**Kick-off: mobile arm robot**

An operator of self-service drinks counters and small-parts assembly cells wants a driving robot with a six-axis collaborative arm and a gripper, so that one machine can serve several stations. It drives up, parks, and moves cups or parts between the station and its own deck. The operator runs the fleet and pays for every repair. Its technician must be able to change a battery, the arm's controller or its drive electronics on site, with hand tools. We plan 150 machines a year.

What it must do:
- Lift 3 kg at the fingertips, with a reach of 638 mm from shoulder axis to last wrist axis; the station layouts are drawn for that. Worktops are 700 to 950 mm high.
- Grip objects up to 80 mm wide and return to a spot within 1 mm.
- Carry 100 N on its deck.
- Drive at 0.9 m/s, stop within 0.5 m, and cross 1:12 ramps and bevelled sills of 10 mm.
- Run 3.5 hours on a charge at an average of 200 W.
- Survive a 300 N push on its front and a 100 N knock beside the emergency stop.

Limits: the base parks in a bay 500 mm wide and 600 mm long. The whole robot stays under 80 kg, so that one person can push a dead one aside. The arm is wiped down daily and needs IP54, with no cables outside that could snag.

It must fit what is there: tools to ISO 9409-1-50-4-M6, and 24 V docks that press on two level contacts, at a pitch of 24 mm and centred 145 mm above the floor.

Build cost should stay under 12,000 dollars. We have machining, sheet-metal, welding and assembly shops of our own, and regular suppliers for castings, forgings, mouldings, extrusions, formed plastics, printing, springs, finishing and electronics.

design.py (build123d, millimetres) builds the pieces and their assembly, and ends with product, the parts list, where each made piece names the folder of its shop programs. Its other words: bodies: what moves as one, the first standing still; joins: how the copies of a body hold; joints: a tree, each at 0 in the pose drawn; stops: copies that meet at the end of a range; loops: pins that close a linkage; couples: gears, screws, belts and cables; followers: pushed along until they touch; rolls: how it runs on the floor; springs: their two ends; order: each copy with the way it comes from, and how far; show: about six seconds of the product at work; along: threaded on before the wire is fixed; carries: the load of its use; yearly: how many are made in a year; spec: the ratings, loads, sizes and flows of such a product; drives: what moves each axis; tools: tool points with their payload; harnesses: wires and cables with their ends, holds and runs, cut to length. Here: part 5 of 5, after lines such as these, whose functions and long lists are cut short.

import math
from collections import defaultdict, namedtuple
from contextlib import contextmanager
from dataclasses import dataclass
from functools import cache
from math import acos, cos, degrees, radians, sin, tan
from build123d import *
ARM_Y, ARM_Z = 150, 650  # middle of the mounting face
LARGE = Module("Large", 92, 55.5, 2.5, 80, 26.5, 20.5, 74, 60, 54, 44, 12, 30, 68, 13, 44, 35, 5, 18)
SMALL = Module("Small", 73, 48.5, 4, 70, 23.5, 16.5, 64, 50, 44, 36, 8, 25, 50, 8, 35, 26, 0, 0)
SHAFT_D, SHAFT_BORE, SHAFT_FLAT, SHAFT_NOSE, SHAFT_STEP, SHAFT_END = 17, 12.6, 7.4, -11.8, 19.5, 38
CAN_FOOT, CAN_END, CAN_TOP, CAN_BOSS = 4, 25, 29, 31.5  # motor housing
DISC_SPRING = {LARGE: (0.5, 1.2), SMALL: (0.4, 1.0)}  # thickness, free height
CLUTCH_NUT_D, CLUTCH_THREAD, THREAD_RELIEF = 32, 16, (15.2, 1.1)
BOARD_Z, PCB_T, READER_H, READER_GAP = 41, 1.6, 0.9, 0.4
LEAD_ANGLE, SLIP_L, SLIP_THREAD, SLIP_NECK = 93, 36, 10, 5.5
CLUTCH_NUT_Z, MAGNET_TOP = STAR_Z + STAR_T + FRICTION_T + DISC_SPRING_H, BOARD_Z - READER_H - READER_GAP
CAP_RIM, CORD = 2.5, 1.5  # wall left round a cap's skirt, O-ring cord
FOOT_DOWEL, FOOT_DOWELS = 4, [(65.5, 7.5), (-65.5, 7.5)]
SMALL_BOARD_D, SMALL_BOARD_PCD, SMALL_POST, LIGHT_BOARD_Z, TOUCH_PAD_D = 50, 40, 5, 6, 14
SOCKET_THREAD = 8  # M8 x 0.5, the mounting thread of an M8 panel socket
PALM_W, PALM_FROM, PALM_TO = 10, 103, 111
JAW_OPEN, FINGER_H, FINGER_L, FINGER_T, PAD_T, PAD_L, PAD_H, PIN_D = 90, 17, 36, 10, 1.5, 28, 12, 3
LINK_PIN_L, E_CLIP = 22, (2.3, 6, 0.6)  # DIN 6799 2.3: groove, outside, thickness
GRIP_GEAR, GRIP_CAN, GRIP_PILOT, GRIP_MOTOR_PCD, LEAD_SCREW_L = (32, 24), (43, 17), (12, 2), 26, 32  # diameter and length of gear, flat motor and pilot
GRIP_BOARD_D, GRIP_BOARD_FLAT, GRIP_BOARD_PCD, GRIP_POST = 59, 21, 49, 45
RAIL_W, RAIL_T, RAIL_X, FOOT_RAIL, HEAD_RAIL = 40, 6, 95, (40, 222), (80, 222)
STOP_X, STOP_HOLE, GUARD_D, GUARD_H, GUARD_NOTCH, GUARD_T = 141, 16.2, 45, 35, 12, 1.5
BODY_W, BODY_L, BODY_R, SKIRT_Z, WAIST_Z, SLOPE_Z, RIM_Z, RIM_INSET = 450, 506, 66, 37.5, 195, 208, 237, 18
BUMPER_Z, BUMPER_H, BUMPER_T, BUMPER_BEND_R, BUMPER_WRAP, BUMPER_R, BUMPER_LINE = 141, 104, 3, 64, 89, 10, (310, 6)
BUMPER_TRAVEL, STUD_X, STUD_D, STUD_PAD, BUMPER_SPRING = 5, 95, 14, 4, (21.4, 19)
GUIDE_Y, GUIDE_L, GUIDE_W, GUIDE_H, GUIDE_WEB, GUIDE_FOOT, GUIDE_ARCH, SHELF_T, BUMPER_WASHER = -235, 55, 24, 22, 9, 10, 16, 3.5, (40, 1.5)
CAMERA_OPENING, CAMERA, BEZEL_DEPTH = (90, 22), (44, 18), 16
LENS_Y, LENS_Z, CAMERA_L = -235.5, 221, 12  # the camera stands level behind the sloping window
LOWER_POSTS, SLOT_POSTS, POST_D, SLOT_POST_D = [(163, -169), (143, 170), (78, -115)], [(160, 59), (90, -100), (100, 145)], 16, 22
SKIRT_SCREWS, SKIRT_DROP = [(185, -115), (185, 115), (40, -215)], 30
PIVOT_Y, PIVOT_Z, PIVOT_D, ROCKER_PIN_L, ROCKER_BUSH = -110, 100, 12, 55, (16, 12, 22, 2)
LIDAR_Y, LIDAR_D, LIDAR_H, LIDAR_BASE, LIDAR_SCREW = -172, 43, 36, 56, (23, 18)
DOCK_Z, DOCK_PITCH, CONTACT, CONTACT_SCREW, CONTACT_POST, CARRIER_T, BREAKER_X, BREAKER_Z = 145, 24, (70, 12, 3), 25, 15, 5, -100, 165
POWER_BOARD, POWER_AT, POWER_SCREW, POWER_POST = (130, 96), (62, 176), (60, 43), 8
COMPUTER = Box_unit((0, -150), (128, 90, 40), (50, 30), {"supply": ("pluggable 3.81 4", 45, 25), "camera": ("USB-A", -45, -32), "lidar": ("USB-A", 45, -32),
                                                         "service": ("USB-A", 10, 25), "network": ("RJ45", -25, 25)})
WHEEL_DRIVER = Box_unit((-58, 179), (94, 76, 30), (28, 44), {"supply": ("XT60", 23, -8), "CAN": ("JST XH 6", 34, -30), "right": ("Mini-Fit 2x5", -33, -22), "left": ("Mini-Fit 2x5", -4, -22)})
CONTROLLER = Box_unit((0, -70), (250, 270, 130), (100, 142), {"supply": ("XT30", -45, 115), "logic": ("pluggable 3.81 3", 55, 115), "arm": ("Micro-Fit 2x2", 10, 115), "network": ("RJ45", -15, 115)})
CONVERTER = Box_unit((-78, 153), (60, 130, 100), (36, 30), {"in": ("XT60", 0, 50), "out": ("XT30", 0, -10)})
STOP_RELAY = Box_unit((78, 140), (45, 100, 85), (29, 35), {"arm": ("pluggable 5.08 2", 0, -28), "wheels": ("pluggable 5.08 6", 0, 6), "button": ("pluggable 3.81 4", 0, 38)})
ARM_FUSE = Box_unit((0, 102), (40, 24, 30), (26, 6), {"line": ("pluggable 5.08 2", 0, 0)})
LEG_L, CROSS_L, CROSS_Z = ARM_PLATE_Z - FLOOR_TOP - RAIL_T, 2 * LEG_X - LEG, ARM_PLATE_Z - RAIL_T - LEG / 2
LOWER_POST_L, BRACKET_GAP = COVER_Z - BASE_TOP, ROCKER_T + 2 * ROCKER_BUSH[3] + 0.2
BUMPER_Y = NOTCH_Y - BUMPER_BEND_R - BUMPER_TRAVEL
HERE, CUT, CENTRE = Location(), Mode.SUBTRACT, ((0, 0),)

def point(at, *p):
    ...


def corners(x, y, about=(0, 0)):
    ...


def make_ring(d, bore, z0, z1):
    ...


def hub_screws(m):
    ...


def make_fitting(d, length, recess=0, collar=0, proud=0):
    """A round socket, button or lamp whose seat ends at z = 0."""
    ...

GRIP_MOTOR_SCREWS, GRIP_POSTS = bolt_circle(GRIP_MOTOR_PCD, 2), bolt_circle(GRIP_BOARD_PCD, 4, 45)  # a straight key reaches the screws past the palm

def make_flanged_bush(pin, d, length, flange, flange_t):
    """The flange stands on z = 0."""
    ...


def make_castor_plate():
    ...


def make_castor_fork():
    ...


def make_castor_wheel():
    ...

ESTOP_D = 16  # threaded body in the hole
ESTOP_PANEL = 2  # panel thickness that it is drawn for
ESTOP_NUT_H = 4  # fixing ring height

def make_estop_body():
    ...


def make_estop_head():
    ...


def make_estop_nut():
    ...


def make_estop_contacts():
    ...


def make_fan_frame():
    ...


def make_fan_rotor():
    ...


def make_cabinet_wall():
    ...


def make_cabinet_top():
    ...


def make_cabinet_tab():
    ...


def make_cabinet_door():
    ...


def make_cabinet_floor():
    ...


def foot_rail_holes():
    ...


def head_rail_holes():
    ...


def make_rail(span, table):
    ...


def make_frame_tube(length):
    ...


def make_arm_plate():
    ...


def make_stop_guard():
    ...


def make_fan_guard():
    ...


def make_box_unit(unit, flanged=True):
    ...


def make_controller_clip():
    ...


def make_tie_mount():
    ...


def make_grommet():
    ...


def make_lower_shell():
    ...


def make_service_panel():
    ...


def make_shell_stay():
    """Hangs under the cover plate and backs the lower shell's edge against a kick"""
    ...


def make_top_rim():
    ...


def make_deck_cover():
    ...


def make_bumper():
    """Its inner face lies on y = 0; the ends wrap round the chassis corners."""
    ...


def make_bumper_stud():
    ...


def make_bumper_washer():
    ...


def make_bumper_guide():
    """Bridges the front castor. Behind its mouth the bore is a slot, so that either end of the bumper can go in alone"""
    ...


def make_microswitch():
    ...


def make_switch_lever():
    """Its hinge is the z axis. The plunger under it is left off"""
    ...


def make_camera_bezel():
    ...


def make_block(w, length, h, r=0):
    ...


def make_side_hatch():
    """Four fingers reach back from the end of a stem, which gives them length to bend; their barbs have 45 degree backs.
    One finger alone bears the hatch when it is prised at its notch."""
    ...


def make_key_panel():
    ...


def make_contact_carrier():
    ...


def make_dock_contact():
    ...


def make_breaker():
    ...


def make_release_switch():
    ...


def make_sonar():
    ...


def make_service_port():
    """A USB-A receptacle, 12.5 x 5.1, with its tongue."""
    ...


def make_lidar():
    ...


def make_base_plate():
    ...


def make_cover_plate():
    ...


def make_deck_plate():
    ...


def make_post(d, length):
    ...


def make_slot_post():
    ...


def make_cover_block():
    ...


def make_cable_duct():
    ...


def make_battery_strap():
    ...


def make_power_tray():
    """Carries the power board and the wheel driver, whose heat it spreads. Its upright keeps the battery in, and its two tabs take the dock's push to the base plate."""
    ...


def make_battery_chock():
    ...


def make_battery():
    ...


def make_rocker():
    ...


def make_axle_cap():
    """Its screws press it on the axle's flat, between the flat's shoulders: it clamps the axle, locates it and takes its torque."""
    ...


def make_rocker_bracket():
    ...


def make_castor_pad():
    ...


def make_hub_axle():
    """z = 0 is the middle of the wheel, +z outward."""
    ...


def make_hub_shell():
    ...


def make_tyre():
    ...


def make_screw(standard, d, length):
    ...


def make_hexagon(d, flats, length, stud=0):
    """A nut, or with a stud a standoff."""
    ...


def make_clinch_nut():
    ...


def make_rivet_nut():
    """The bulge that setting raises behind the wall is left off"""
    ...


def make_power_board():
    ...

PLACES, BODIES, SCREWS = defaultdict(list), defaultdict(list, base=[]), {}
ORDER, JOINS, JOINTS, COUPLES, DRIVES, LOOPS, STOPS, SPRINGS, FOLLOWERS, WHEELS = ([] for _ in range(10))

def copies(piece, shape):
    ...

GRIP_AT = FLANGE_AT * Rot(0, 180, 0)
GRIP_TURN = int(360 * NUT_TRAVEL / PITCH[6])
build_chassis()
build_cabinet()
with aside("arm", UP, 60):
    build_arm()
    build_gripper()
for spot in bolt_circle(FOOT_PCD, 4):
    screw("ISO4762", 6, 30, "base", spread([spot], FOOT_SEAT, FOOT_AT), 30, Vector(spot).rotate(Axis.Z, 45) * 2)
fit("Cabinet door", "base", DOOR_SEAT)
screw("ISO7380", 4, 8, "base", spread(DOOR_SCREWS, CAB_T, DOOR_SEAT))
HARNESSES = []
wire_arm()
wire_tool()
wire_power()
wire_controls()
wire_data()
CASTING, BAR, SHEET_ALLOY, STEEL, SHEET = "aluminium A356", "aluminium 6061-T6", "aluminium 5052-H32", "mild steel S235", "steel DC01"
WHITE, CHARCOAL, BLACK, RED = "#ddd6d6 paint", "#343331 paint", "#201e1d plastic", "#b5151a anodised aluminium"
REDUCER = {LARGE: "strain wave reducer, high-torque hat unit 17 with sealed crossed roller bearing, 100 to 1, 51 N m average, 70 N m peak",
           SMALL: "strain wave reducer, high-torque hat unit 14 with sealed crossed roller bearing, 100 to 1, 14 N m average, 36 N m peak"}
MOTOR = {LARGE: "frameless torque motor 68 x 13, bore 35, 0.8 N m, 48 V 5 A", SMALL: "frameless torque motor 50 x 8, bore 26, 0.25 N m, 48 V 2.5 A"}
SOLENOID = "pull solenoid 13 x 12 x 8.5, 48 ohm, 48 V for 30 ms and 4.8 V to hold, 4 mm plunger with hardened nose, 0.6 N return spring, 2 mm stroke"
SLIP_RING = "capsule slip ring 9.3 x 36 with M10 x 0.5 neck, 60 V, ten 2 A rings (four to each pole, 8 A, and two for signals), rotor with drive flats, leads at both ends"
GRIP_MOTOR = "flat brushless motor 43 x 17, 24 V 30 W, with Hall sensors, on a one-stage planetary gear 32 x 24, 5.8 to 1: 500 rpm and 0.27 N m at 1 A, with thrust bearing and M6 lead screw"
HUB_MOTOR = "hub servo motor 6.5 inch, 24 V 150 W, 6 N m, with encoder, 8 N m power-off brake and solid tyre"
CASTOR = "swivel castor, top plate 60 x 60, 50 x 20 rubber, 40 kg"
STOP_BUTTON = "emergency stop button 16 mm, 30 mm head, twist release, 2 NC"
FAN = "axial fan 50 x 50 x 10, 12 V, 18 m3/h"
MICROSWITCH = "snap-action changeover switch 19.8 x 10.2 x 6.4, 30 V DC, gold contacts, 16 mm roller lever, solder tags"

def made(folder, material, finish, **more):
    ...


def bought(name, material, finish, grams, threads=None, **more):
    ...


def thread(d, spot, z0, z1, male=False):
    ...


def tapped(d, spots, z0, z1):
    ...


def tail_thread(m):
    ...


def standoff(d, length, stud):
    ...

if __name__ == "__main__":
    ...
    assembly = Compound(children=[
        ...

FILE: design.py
        *copies("Crank pin", make_ring(PIN_D, 0, 0, 20)),  # Crank pin
        *copies("Pivot pin", make_ring(PIN_D, 0, 0, 30)),  # Pivot pin
        *copies("Cabinet wall", make_cabinet_wall()),  # Cabinet wall
        *copies("Cabinet top", make_cabinet_top()),  # Cabinet top
        *copies("Cabinet tab", make_cabinet_tab()),  # Cabinet tab
        *copies("Cabinet door", make_cabinet_door()),  # Cabinet door
        *copies("Cabinet floor", make_cabinet_floor()),  # Cabinet floor
        *copies("Foot rail", make_rail(FOOT_RAIL, foot_rail_holes())),  # Foot rail
        *copies("Head rail", make_rail(HEAD_RAIL, head_rail_holes())),  # Head rail
        *copies("Frame leg", make_frame_tube(LEG_L)),  # Frame leg
        *copies("Cross tube", make_frame_tube(CROSS_L)),  # Cross tube
        *copies("Arm plate", make_arm_plate()),  # Arm plate
        *copies("Foot dowel", make_ring(FOOT_DOWEL, 0, 0, 16)),  # Foot dowel
        *copies("Clinch nut", make_clinch_nut()),  # Clinch nut
        *copies("Grommet", make_grommet()),  # Grommet
        *copies("Arm controller", make_box_unit(CONTROLLER)),  # Arm controller
        *copies("Controller clip", make_controller_clip()),  # Controller clip
        *copies("Arm fuse", make_box_unit(ARM_FUSE)),  # Arm fuse
        *copies("Converter", make_box_unit(CONVERTER)),  # Converter
        *copies("Stop relay", make_box_unit(STOP_RELAY)),  # Stop relay
        *copies("Stop guard", make_stop_guard()),  # Stop guard
        *copies("Stop button body", make_estop_body()),  # Stop button body
        *copies("Stop button head", make_estop_head()),  # Stop button head
        *copies("Stop button nut", make_estop_nut()),  # Stop button nut
        *copies("Stop button contacts", make_estop_contacts()),  # Stop button contacts
        *copies("Fan guard", make_fan_guard()),  # Fan guard
        *copies("Fan frame", make_fan_frame()),  # Fan frame
        *copies("Fan rotor", make_fan_rotor()),  # Fan rotor
        *copies("Lower shell", make_lower_shell()),  # Lower shell
        *copies("Service panel", make_service_panel()),  # Service panel
        *copies("Rivet nut", make_rivet_nut()),  # Rivet nut
        *copies("Shell stay", make_shell_stay()),  # Shell stay
        *copies("Top rim", make_top_rim()),  # Top rim
        *copies("Deck cover", make_deck_cover()),  # Deck cover
        *copies("Bumper", make_bumper()),  # Bumper
        *copies("Bumper stud", make_bumper_stud()),  # Bumper stud
        *copies("Bumper guide", make_bumper_guide()),  # Bumper guide
        *copies("Bumper spring", make_ring(*BUMPER_SPRING, 0, GUIDE_Y - BUMPER_Y - STUD_PAD)),  # Bumper spring
        *copies("Bumper washer", make_bumper_washer()),  # Bumper washer
        *copies("Bumper switch", make_microswitch()),  # Bumper switch
        *copies("Bumper switch lever", make_switch_lever()),  # Bumper switch lever
        *copies("Camera bezel", make_camera_bezel()),  # Camera bezel
        *copies("Camera window", make_block(CAMERA[0] - 0.2, CAMERA[1] - 0.2, 1.5)),  # Camera window
        *copies("Depth camera", make_block(CAMERA[0] - 0.2, CAMERA[1] - 0.2, CAMERA_L)),  # Depth camera
        *copies("Side hatch", make_side_hatch()),  # Side hatch
        *copies("Key panel", make_key_panel()),  # Key panel
        *copies("Main breaker", make_breaker()),  # Main breaker
        *copies("Brake release switch", make_release_switch()),  # Brake release switch
        *copies("Contact carrier", make_contact_carrier()),  # Contact carrier
        *copies("Dock contact", make_dock_contact()),  # Dock contact
        *copies("Contact post", make_hexagon(3, 5.5, CONTACT_POST)),  # Contact post
        *copies("Nut M2", make_hexagon(2, 4, 1.6)),  # Nut M2
        *copies("Nut M3", make_hexagon(3, 5.5, 2.4)),  # Nut M3
        *copies("Ultrasonic ranger", make_sonar()),  # Ultrasonic ranger
        *copies("Status lamp", make_fitting(6, 10, proud=0.5)),  # Status lamp
        *copies("Service port", make_service_port()),  # Service port
        *copies("Lidar", make_lidar()),  # Lidar
        *copies("Base plate", make_base_plate()),  # Base plate
        *copies("Cover plate", make_cover_plate()),  # Cover plate
        *copies("Deck plate", make_deck_plate()),  # Deck plate
        *copies("Lower post", make_post(POST_D, LOWER_POST_L)),  # Lower post
        *copies("Slot post", make_slot_post()),  # Slot post
        *copies("Cover block", make_cover_block()),  # Cover block
        *copies("Cable duct", make_cable_duct()),  # Cable duct
        *copies("Rocker", make_rocker()),  # Rocker
        *copies("Axle cap", make_axle_cap()),  # Axle cap
        *copies("Rocker bracket", make_rocker_bracket()),  # Rocker bracket
        *copies("Rocker bush", make_flanged_bush(PIVOT_D, *ROCKER_BUSH)),  # Rocker bush
        *copies("Rocker pin", make_ring(PIVOT_D, 0, 0, ROCKER_PIN_L)),  # Rocker pin
        *copies("Castor pad", make_castor_pad()),  # Castor pad
        *copies("Hub motor axle", make_hub_axle()),  # Hub motor axle
        *copies("Hub motor shell", make_hub_shell()),  # Hub motor shell
        *copies("Tyre", make_tyre()),  # Tyre
        *copies("Castor plate", make_castor_plate()),  # Castor plate
        *copies("Castor fork", make_castor_fork()),  # Castor fork
        *copies("Castor wheel", make_castor_wheel()),  # Castor wheel
        *copies("Battery", make_battery()),  # Battery
        *copies("Battery chock", make_battery_chock()),  # Battery chock
        *copies("Battery strap", make_battery_strap()),  # Battery strap
        *copies("Power tray", make_power_tray()),  # Power tray
        *copies("Computer", make_box_unit(COMPUTER, flanged=False)),  # Computer
        *copies("Wheel driver", make_box_unit(WHEEL_DRIVER)),  # Wheel driver
        *copies("Tie mount", make_tie_mount()),  # Tie mount
        *copies("Power board", make_power_board()),  # Power board
        *copies("Button screw M2.5x5", make_screw("ISO7380", 2.5, 5)),  # Button screw M2.5x5
        *copies("Button screw M3x6", make_screw("ISO7380", 3, 6)),  # Button screw M3x6
        *copies("Button screw M3x8", make_screw("ISO7380", 3, 8)),  # Button screw M3x8
        *copies("Button screw M4x12", make_screw("ISO7380", 4, 12)),  # Button screw M4x12
        *copies("Button screw M4x16", make_screw("ISO7380", 4, 16)),  # Button screw M4x16
        *copies("Button screw M4x6", make_screw("ISO7380", 4, 6)),  # Button screw M4x6
        *copies("Button screw M4x8", make_screw("ISO7380", 4, 8)),  # Button screw M4x8
        *copies("Button screw M6x16", make_screw("ISO7380", 6, 16)),  # Button screw M6x16
        *copies("Button screw M6x8", make_screw("ISO7380", 6, 8)),  # Button screw M6x8
        *copies("Cap screw M2.5x10", make_screw("ISO4762", 2.5, 10)),  # Cap screw M2.5x10
        *copies("Cap screw M2.5x16", make_screw("ISO4762", 2.5, 16)),  # Cap screw M2.5x16
        *copies("Cap screw M2.5x8", make_screw("ISO4762", 2.5, 8)),  # Cap screw M2.5x8
        *copies("Cap screw M2x5", make_screw("ISO4762", 2, 5)),  # Cap screw M2x5
        *copies("Cap screw M3x10", make_screw("ISO4762", 3, 10)),  # Cap screw M3x10
        *copies("Cap screw M3x25", make_screw("ISO4762", 3, 25)),  # Cap screw M3x25
        *copies("Cap screw M3x30", make_screw("ISO4762", 3, 30)),  # Cap screw M3x30
        *copies("Cap screw M6x16", make_screw("ISO4762", 6, 16)),  # Cap screw M6x16
        *copies("Cap screw M6x20", make_screw("ISO4762", 6, 20)),  # Cap screw M6x20
        *copies("Cap screw M6x25", make_screw("ISO4762", 6, 25)),  # Cap screw M6x25
        *copies("Cap screw M6x30", make_screw("ISO4762", 6, 30)),  # Cap screw M6x30
        *copies("Countersunk screw M3x10", make_screw("ISO10642", 3, 10)),  # Countersunk screw M3x10
        *copies("Countersunk screw M3x16", make_screw("ISO10642", 3, 16)),  # Countersunk screw M3x16
        *copies("Countersunk screw M3x8", make_screw("ISO10642", 3, 8)),  # Countersunk screw M3x8
        *copies("Countersunk screw M4x16", make_screw("ISO10642", 4, 16)),  # Countersunk screw M4x16
        *copies("Countersunk screw M6x16", make_screw("ISO10642", 6, 16)),  # Countersunk screw M6x16
        *copies("Low-head screw M6x16", make_screw("DIN7984", 6, 16)),  # Low-head screw M6x16
        *copies("Pan screw M2x12", make_screw("ISO7045", 2, 12)),  # Pan screw M2x12
        *copies("Pan screw M2x5", make_screw("ISO7045", 2, 5)),  # Pan screw M2x5
        *copies("Tapping screw 2.2x6.5", make_screw("TAPPING", 2.2, 6.5)),  # Tapping screw 2.2x6.5
        *copies("Tapping screw 2.9x19", make_screw("TAPPING", 2.9, 19)),  # Tapping screw 2.9x19
        *copies("Tapping screw 2.9x9.5", make_screw("TAPPING", 2.9, 9.5)),  # Tapping screw 2.9x9.5
    ])

product = {
    "name": "Lebai LM3 cobot arm on a mobile base",
    "yearly": 150,
    "pieces": {
        "Foot": made("foot", CASTING, WHITE),
        "Shoulder": made("shoulder", CASTING, WHITE),
        "Upper arm": made("upper_arm", CASTING, WHITE),
        "Forearm": made("forearm", CASTING, WHITE),
        "Wrist link": made("wrist_link", CASTING, WHITE),
        "Tool housing": made("tool_housing", BAR, WHITE),
        "Tool flange": made("tool_flange", BAR, "aluminium"),
        "Joint band": made("joint_band", "PA12", "#3f3e3f plastic"),
        "Shoulder cap": made("shoulder_cap", "PA12", WHITE),
        "Light disc": made("light_disc", "acrylic", "#333533 plastic"),
        "Large cap": made("large_cap", "PA12", WHITE),
        "Small cap": made("small_cap", "PA12", WHITE),
        "Large O-ring": {"bought": f"ORING {LARGE.barrel - 2 * CAP_RIM - 2.5:g}x{CORD}"},
        "Small O-ring": {"bought": f"ORING {SMALL.barrel - 2 * CAP_RIM - 2.5:g}x{CORD}"},
        "Large output flange": made("large_output_flange", BAR, "aluminium"),
        "Small output flange": made("small_output_flange", BAR, "aluminium"),
        "Large cable tube": made("large_cable_tube", BAR, "aluminium"),
        "Small cable tube": made("small_cable_tube", BAR, "aluminium"),
        "Large rotor shaft": made("large_rotor_shaft", "alloy steel 42CrMo4", "steel", threads=tail_thread(LARGE)),
        "Small rotor shaft": made("small_rotor_shaft", "alloy steel 42CrMo4", "steel", threads=tail_thread(SMALL)),
        "Large motor housing": made("large_motor_housing", BAR, "aluminium"),
        "Small motor housing": made("small_motor_housing", BAR, "aluminium"),
        "Large reducer flexspline": bought(REDUCER[LARGE], "bearing steel", "bright steel", 315),
        "Small reducer flexspline": bought(REDUCER[SMALL], "bearing steel", "bright steel", 230),
        "Large reducer circular spline": bought(REDUCER[LARGE], "bearing steel", "grey steel", 200, tapped(3, hub_screws(LARGE), 0, -8)),
        "Small reducer circular spline": bought(REDUCER[SMALL], "bearing steel", "grey steel", 145, tapped(3, hub_screws(SMALL), 0, -8)),
        "Large wave generator": bought(REDUCER[LARGE], "bearing steel", "bright steel", 55),
        "Small wave generator": bought(REDUCER[SMALL], "bearing steel", "bright steel", 35),
        "Large motor stator": bought(MOTOR[LARGE], "laminated silicon steel and copper", "copper", 215),
        "Small motor stator": bought(MOTOR[SMALL], "laminated silicon steel and copper", "copper", 80),
        "Large motor rotor": bought(MOTOR[LARGE], "steel ring with neodymium magnets", "nickel", 53),
        "Small motor rotor": bought(MOTOR[SMALL], "steel ring with neodymium magnets", "nickel", 25),
        "Rotor bearing outer ring": {"bought": "BEARING 6803"},
        "Rotor bearing inner ring": {"bought": "BEARING 6803"},
        "Shaft seal": bought("radial shaft seal 17 x 23 x 3, NBR", "rubber NBR", "black rubber", 1.5),
        "Circlip": bought("circlip DIN 471 15 x 1", "spring steel", "blackened steel", 0.7, flexible=True),
        "Wave washer": bought("wave spring washer for a 26 mm ball bearing, 25.6 x 21.5 x 0.4, four waves, 0.95 high, 120 N at 0.5", "spring steel", "blackened steel", 0.5, flexible=True),
        "Brake star": made("brake_star", "steel C45", "blackened steel"),
        "Clutch spacer": made("clutch_spacer", "stainless steel 304", "stainless steel"),
        "Friction washer": made("friction_washer", "phosphor bronze", "bronze"),
        **{f"{m.name} disc spring": bought(f"disc spring 26 x 17.3 x {t}, {free} high", "spring steel", "blackened steel", round(2.3 * t, 1), flexible=True) for m, (t, free) in DISC_SPRING.items()},
        "Clutch nut": made("clutch_nut", "stainless steel 303", "stainless steel", threads=tapped(CLUTCH_THREAD, CENTRE, 0, SHAFT_END - CLUTCH_NUT_Z)),
        "Brake solenoid": bought(SOLENOID, "steel and copper", "zinc steel", 7),
        "Brake catch": bought(SOLENOID, "hardened steel", "bright steel", 0.7),
        "Motor encoder ring": bought("axial magnetic nonius ring 44 x 30 for iC-MU200, 32 and 31 pole pairs, 2 mm poles", "steel with bonded ferrite", "dark grey plastic", 8),
        "Output encoder ring": bought("axial magnetic nonius ring 29 x 10 for iC-MU, 32 and 31 pole pairs, 1.28 mm poles", "steel with bonded ferrite", "dark grey plastic", 4.5),
        "Encoder shim": bought("shim ring 10 x 12, from a set of 0.2 to 0.8 in steps of 0.1", "stainless steel", "stainless steel", 0.13),
        "Slip ring body": bought(SLIP_RING, "stainless steel", "black plastic", 8, [thread(SLIP_THREAD, (0, 0), -1, -SLIP_NECK, True)]),
        "Slip ring rotor": bought(SLIP_RING, "brass", "gold", 2),
        "Drive board": made("drive_board", "FR4", "green"),
        "Light board": made("light_board", "FR4", "green"),
        "Touch pad": bought("conductive foam touch pad 14 x 11, with conductive adhesive", "foam", "grey", 0.2),
        "Tool board": made("tool_board", "FR4", "green"),
        "Standoff M2.5x12": standoff(2.5, BOARD_Z - CAN_TOP, 3),
        "Standoff M2.5x45": standoff(2.5, GRIP_POST, 4),
        "Standoff M2.5x5": standoff(2.5, SMALL_POST, 4),
        "Standoff M3x8": standoff(3, POWER_POST, 4),
        "Standoff M4x30": standoff(4, SKIRT_DROP, 6),
        "Tool socket": bought("M8 flush socket insert, 4 poles, with leads", "brass", "nickel", 3),
        "Teach button": bought("sealed push button 7 mm, 24 V 50 mA, with leads", "stainless steel", "grey steel", 1),
        "Tool lamp": bought("LED indicator 3 mm, flat top, with leads", "epoxy", "white plastic", 0.2),
        "Flange dowel": {"bought": "ISO2338 6x12"},
        "Gripper adapter": made("gripper_adapter", BAR, "aluminium"),
        "Gripper body": made("gripper_body", BAR, "#8e95a6 anodised aluminium"),
        "Gripper head": made("gripper_head", CASTING, "#c2bfc1 paint"),
        "Gripper board": made("gripper_board", "FR4", "green"),
        "Gripper socket": bought("M8 panel socket, 4 poles, M8 x 0.5 mounting thread, with leads", "brass", "blackened steel", 5, [thread(SOCKET_THREAD, (0, 0), 0, -5, True)]),
        "Gripper motor": bought(GRIP_MOTOR, "steel", "steel", 180, tapped(3, GRIP_MOTOR_SCREWS, 0, -6)),
        "Gripper lead screw": bought(GRIP_MOTOR, "stainless steel", "bright steel", 9, [thread(6, (0, 0), 4, LEAD_SCREW_L, True)]),
        "Drive nut": made("drive_nut", "phosphor bronze", "bronze"),
        "Outer link": made("outer_link", BAR, RED),
        "Inner link": made("inner_link", BAR, RED),
        "Finger": made("finger", BAR, RED),
        "Finger pad": made("finger_pad", "rubber NBR", "#4d4f4e rubber"),
        "Palm plate": made("palm_plate", SHEET_ALLOY, RED),
        "Pivot bush": bought("dry-running polymer flanged bush 3 x 4.5 x 3, flange 7.5 x 0.75", "bearing polymer", "dark grey plastic", 0.07),
        "Link pin": bought("headed hinge pin 3 g6 x 22, plain ground shank, with a retaining ring groove", "stainless steel", "stainless steel", 1.4),
        "E-clip": {"bought": f"DIN6799 {E_CLIP[0]}"},
        "Low-head screw M6x16": bought("low-head cap screw DIN 7984 M6 x 16", "alloy steel", "blackened steel", 5, [thread(6, (0, 0), 0, -16, True)]),
        "Crank pin": {"bought": "ISO2338 3x20"},
        "Pivot pin": {"bought": "ISO2338 3x30"},
        "Cabinet wall": made("cabinet_wall", SHEET, CHARCOAL),
        "Cabinet top": made("cabinet_top", SHEET, CHARCOAL),
        "Cabinet tab": made("cabinet_tab", STEEL, CHARCOAL),
        "Cabinet door": made("cabinet_door", SHEET, CHARCOAL),
        "Cabinet floor": made("cabinet_floor", SHEET, CHARCOAL),
        "Foot rail": made("foot_rail", STEEL, CHARCOAL),
        "Head rail": made("head_rail", STEEL, CHARCOAL),
        "Frame leg": made("frame_leg", STEEL, CHARCOAL),
        "Cross tube": made("cross_tube", STEEL, CHARCOAL),
        "Arm plate": made("arm_plate", BAR, "aluminium"),
        "Foot dowel": {"bought": "ISO2338 4x16"},
        "Clinch nut": {"bought": "CLINCH M4"},
        "Grommet": bought("rubber grommet for a 44 mm hole in 8 mm plate", "rubber", "black rubber", 8),
        "Arm controller": bought("robot controller, 24 V logic, 48 V arm supply with brake chopper, terminated CAN, Ethernet, WiFi", "steel case", "grey paint", 3800),
        "Controller clip": made("controller_clip", "PA12", BLACK),
        "Arm fuse": bought("fuse block with a 5 x 20 time-lag fuse, 6.3 A 125 V DC", "pa6", "grey plastic", 25),
        "Converter": bought("DC-DC converter 24 V to 48 V, 500 W", "aluminium case", "aluminium", 1150),
        "Stop relay": bought("two-channel safety relay 24 V with monitored reset; two instant paths and one delayed by 1 s, each of two force-guided 10 A contacts", "pa6", "yellow plastic", 320),
        "Stop guard": made("stop_guard", "PA12", "#b9b112 paint"),
        "Stop button body": bought(STOP_BUTTON, "pa6", "black plastic", 5, [{**thread(6, (0, 0), -9.5, -0.5, True), "d": ESTOP_D}]),
        "Stop button head": bought(STOP_BUTTON, "pa6", "red plastic", 6),
        "Stop button nut": bought(STOP_BUTTON, "pa6", "grey plastic", 1.5, [{**thread(6, (0, 0), -ESTOP_PANEL - ESTOP_NUT_H, -ESTOP_PANEL), "d": ESTOP_D}]),
        "Stop button contacts": bought(STOP_BUTTON, "pa6", "grey plastic", 5),
        "Fan guard": made("fan_guard", "PA12", "#1b1a19 plastic"),
        "Fan frame": bought(FAN, "pbt, glass-filled", "black plastic", 13.9),
        "Fan rotor": bought(FAN, "pbt, glass-filled", "dark grey plastic", 9.6),
        "Lower shell": made("lower_shell", "ABS", BLACK),
        "Service panel": made("service_panel", "ABS", BLACK),
        "Rivet nut": bought("blind rivet nut M4, knurled, small countersunk head", "aluminium", "aluminium", 0.5, tapped(4, CENTRE, 0, -9)),
        "Shell stay": made("shell_stay", "PA12", BLACK),
        "Top rim": made("top_rim", "ABS", BLACK),
        "Deck cover": made("deck_cover", "ABS", BLACK),
        "Bumper": made("bumper", "ABS", "#484341 plastic"),
        "Bumper stud": made("bumper_stud", "PA12", BLACK),
        "Bumper guide": made("bumper_guide", "PA12", BLACK),
        "Bumper spring": made("bumper_spring", "spring steel", "steel"),
        "Bumper washer": made("bumper_washer", "stainless steel 304", "stainless steel"),
        "Bumper switch": bought(MICROSWITCH, "pbt", "black plastic", 1.6),
        "Bumper switch lever": bought(MICROSWITCH, "stainless steel", "stainless steel", 0.25),
        "Camera bezel": made("camera_bezel", "PA12", "#4a4a49 plastic"),
        "Camera window": made("camera_window", "acrylic", "#2c2d2c plastic"),
        "Depth camera": bought("time-of-flight depth camera module, 70 x 60 degrees, 0.35 to 2 m, USB 5 V 2 W", "aluminium case", "black plastic", 18),
        "Side hatch": made("side_hatch", "PA12", "#55554f plastic"),
        "Key panel": bought("self-adhesive key panel, power and reset, with leads", "polyester", "#4f4f4b plastic", 4),
        "Main breaker": bought("snap-in rocker circuit breaker 32 V DC, 25 A", "pa6", "black plastic", 22),
        "Brake release switch": bought("snap-in round rocker switch 20 mm, two changeover poles, 24 V DC 6 A, solder tags", "pa6", "black plastic", 7),
        "Contact carrier": made("contact_carrier", "PA12", BLACK),
        "Dock contact": made("dock_contact", "brass C260", "nickel"),
        "Contact post": bought("hexagon standoff M3 x 15, female at both ends", "brass", "nickel", 2.5, tapped(3, CENTRE, 0, CONTACT_POST)),
        "Nut M2": {"bought": "ISO4032 M2"},
        "Nut M3": {"bought": "ISO4032 M3"},
        "Ultrasonic ranger": bought("ultrasonic ranger module, two 16 mm heads, 5 V", "aluminium and FR4", "#3d2c22 paint", 9),
        "Status lamp": bought("LED indicator 6 mm, flat top, with leads", "epoxy", "grey plastic", 1),
        "Service port": bought("USB-A panel socket with lead and slim plug", "brass", "nickel", 6),
        "Lidar": bought("360 degree lidar, 12 m, sealed head, USB 5 V 2 W", "polycarbonate", "#24140e plastic", 110, tapped(3, corners(*LIDAR_SCREW), 0, -6)),
        "Base plate": made("base_plate", STEEL, CHARCOAL),
        "Cover plate": made("cover_plate", STEEL, CHARCOAL),
        "Deck plate": made("deck_plate", BAR, "aluminium"),
        "Lower post": made("lower_post", STEEL, "zinc steel"),
        "Slot post": made("slot_post", BAR, "#3a3a37 anodised aluminium"),
        "Cover block": made("cover_block", BAR, "aluminium"),
        "Cable duct": made("cable_duct", "PA12", BLACK),
        "Rocker": made("rocker", BAR, "aluminium"),
        "Axle cap": made("axle_cap", STEEL, "zinc steel"),
        "Rocker bracket": made("rocker_bracket", BAR, "aluminium"),
        "Rocker bush": bought("sintered bronze flanged bush 12 x 16 x 12, flange 22 x 2", "sintered bronze", "bronze", 9.5),
        "Rocker pin": {"bought": f"ISO2338 {PIVOT_D}x{ROCKER_PIN_L}"},
        "Castor pad": made("castor_pad", STEEL, "zinc steel"),
        "Hub motor axle": bought(HUB_MOTOR, "steel and copper", "steel", 1800),
        "Hub motor shell": bought(HUB_MOTOR, "aluminium with magnets", "#5b5b59 paint", 950),
        "Tyre": bought(HUB_MOTOR, "rubber", "#555553 rubber", 450),
        "Castor plate": bought(CASTOR, "zinc steel", "zinc steel", 86),
        "Castor fork": bought(CASTOR, "zinc steel", "zinc steel", 93),
        "Castor wheel": bought(CASTOR, "rubber", "grey", 33),
        "Battery": bought("LiFePO4 battery 24 V 30 Ah with a protection board that balances the cells and reads its own thermistor", "cells in an ABS case", "blue plastic", 6200),
        "Battery chock": made("battery_chock", "acetal (POM)", "white plastic"),
        "Battery strap": made("battery_strap", SHEET, "zinc steel"),
        "Power tray": made("power_tray", SHEET_ALLOY, "aluminium"),
        "Computer": bought("fanless navigation computer 24 V 15 W with IMU, WiFi, terminated CAN, USB and Ethernet", "aluminium case", "dark grey paint", 620, tapped(4, corners(*COMPUTER.screw), 0, 8)),
        "Wheel driver": bought("two-channel hub servo driver 24 V, 2 x 15 A, with brake outputs and their 24 V forced-release input, safe torque off, forward quick-stop input and terminated CAN", "aluminium case", "black paint", 380),
        "Tie mount": bought("self-adhesive cable tie mount 19 x 19", "pa6", "white plastic", 0.8),
        "Power board": made("power_board", "FR4", "green"),
        **SCREWS},
    "bodies": BODIES, "joins": JOINS, "joints": JOINTS, "stops": STOPS, "loops": LOOPS, "couples": COUPLES, "followers": FOLLOWERS, "springs": SPRINGS, "drives": DRIVES,
    "rolls": {"along": [0, -1, 0], "wheels": WHEELS},
    # The rated reach of 638 ends at the J6 axis; the payload is taken further out, at the fingertips.
    "tools": [{"on": "Gripper head-1", "at": point(GRIP_AT, 0, 0, PALM_TO + FINGER_L), "payload_kg": 3}],
    "carries": [{"on": ["Cabinet top-1"], "newtons": 100}],
    "harnesses": HARNESSES,
    "order": ORDER,
    "show": [{"move": {"roll": 300}, "seconds": 1.2},
             {"move": {"J1": -70, "J2": 35, "J3": -55, "J4": -20, "J5": -25, "J6": 90}, "seconds": 1.6},
             {"move": {"gripper": round(0.7 * GRIP_TURN)}, "seconds": 1.2},
             {"move": {"J1": 15, "J2": 35, "J3": -20, "J4": 15, "J5": 15, "J6": 0}, "seconds": 1.6},
             {"move": {"gripper": 0}, "seconds": 1.2},
             {"move": {"J1": 0, "J2": 0, "J3": 0, "J4": 0, "J5": 0}, "seconds": 1}],
    "spec": {"grams": 66000,
             "size": [BODY_W, None, 1190], "volts": 24, "watts": 200, "run_hours": 3.5, "mates": [["Tool flange-1", "PCD 50"]],
             "loads": [{"on": "Bumper-1", "newtons": 300, "way": [0, 1, 0], "at": [STUD_X, BUMPER_Y - BUMPER_T, BUMPER_Z]},
                       {"on": "Stop guard-1", "newtons": 100, "way": [-1, 0, 0], "at": [STOP_X + GUARD_D / 2, ARM_Y, ARM_Z + GUARD_H - GUARD_NOTCH]}]},
}
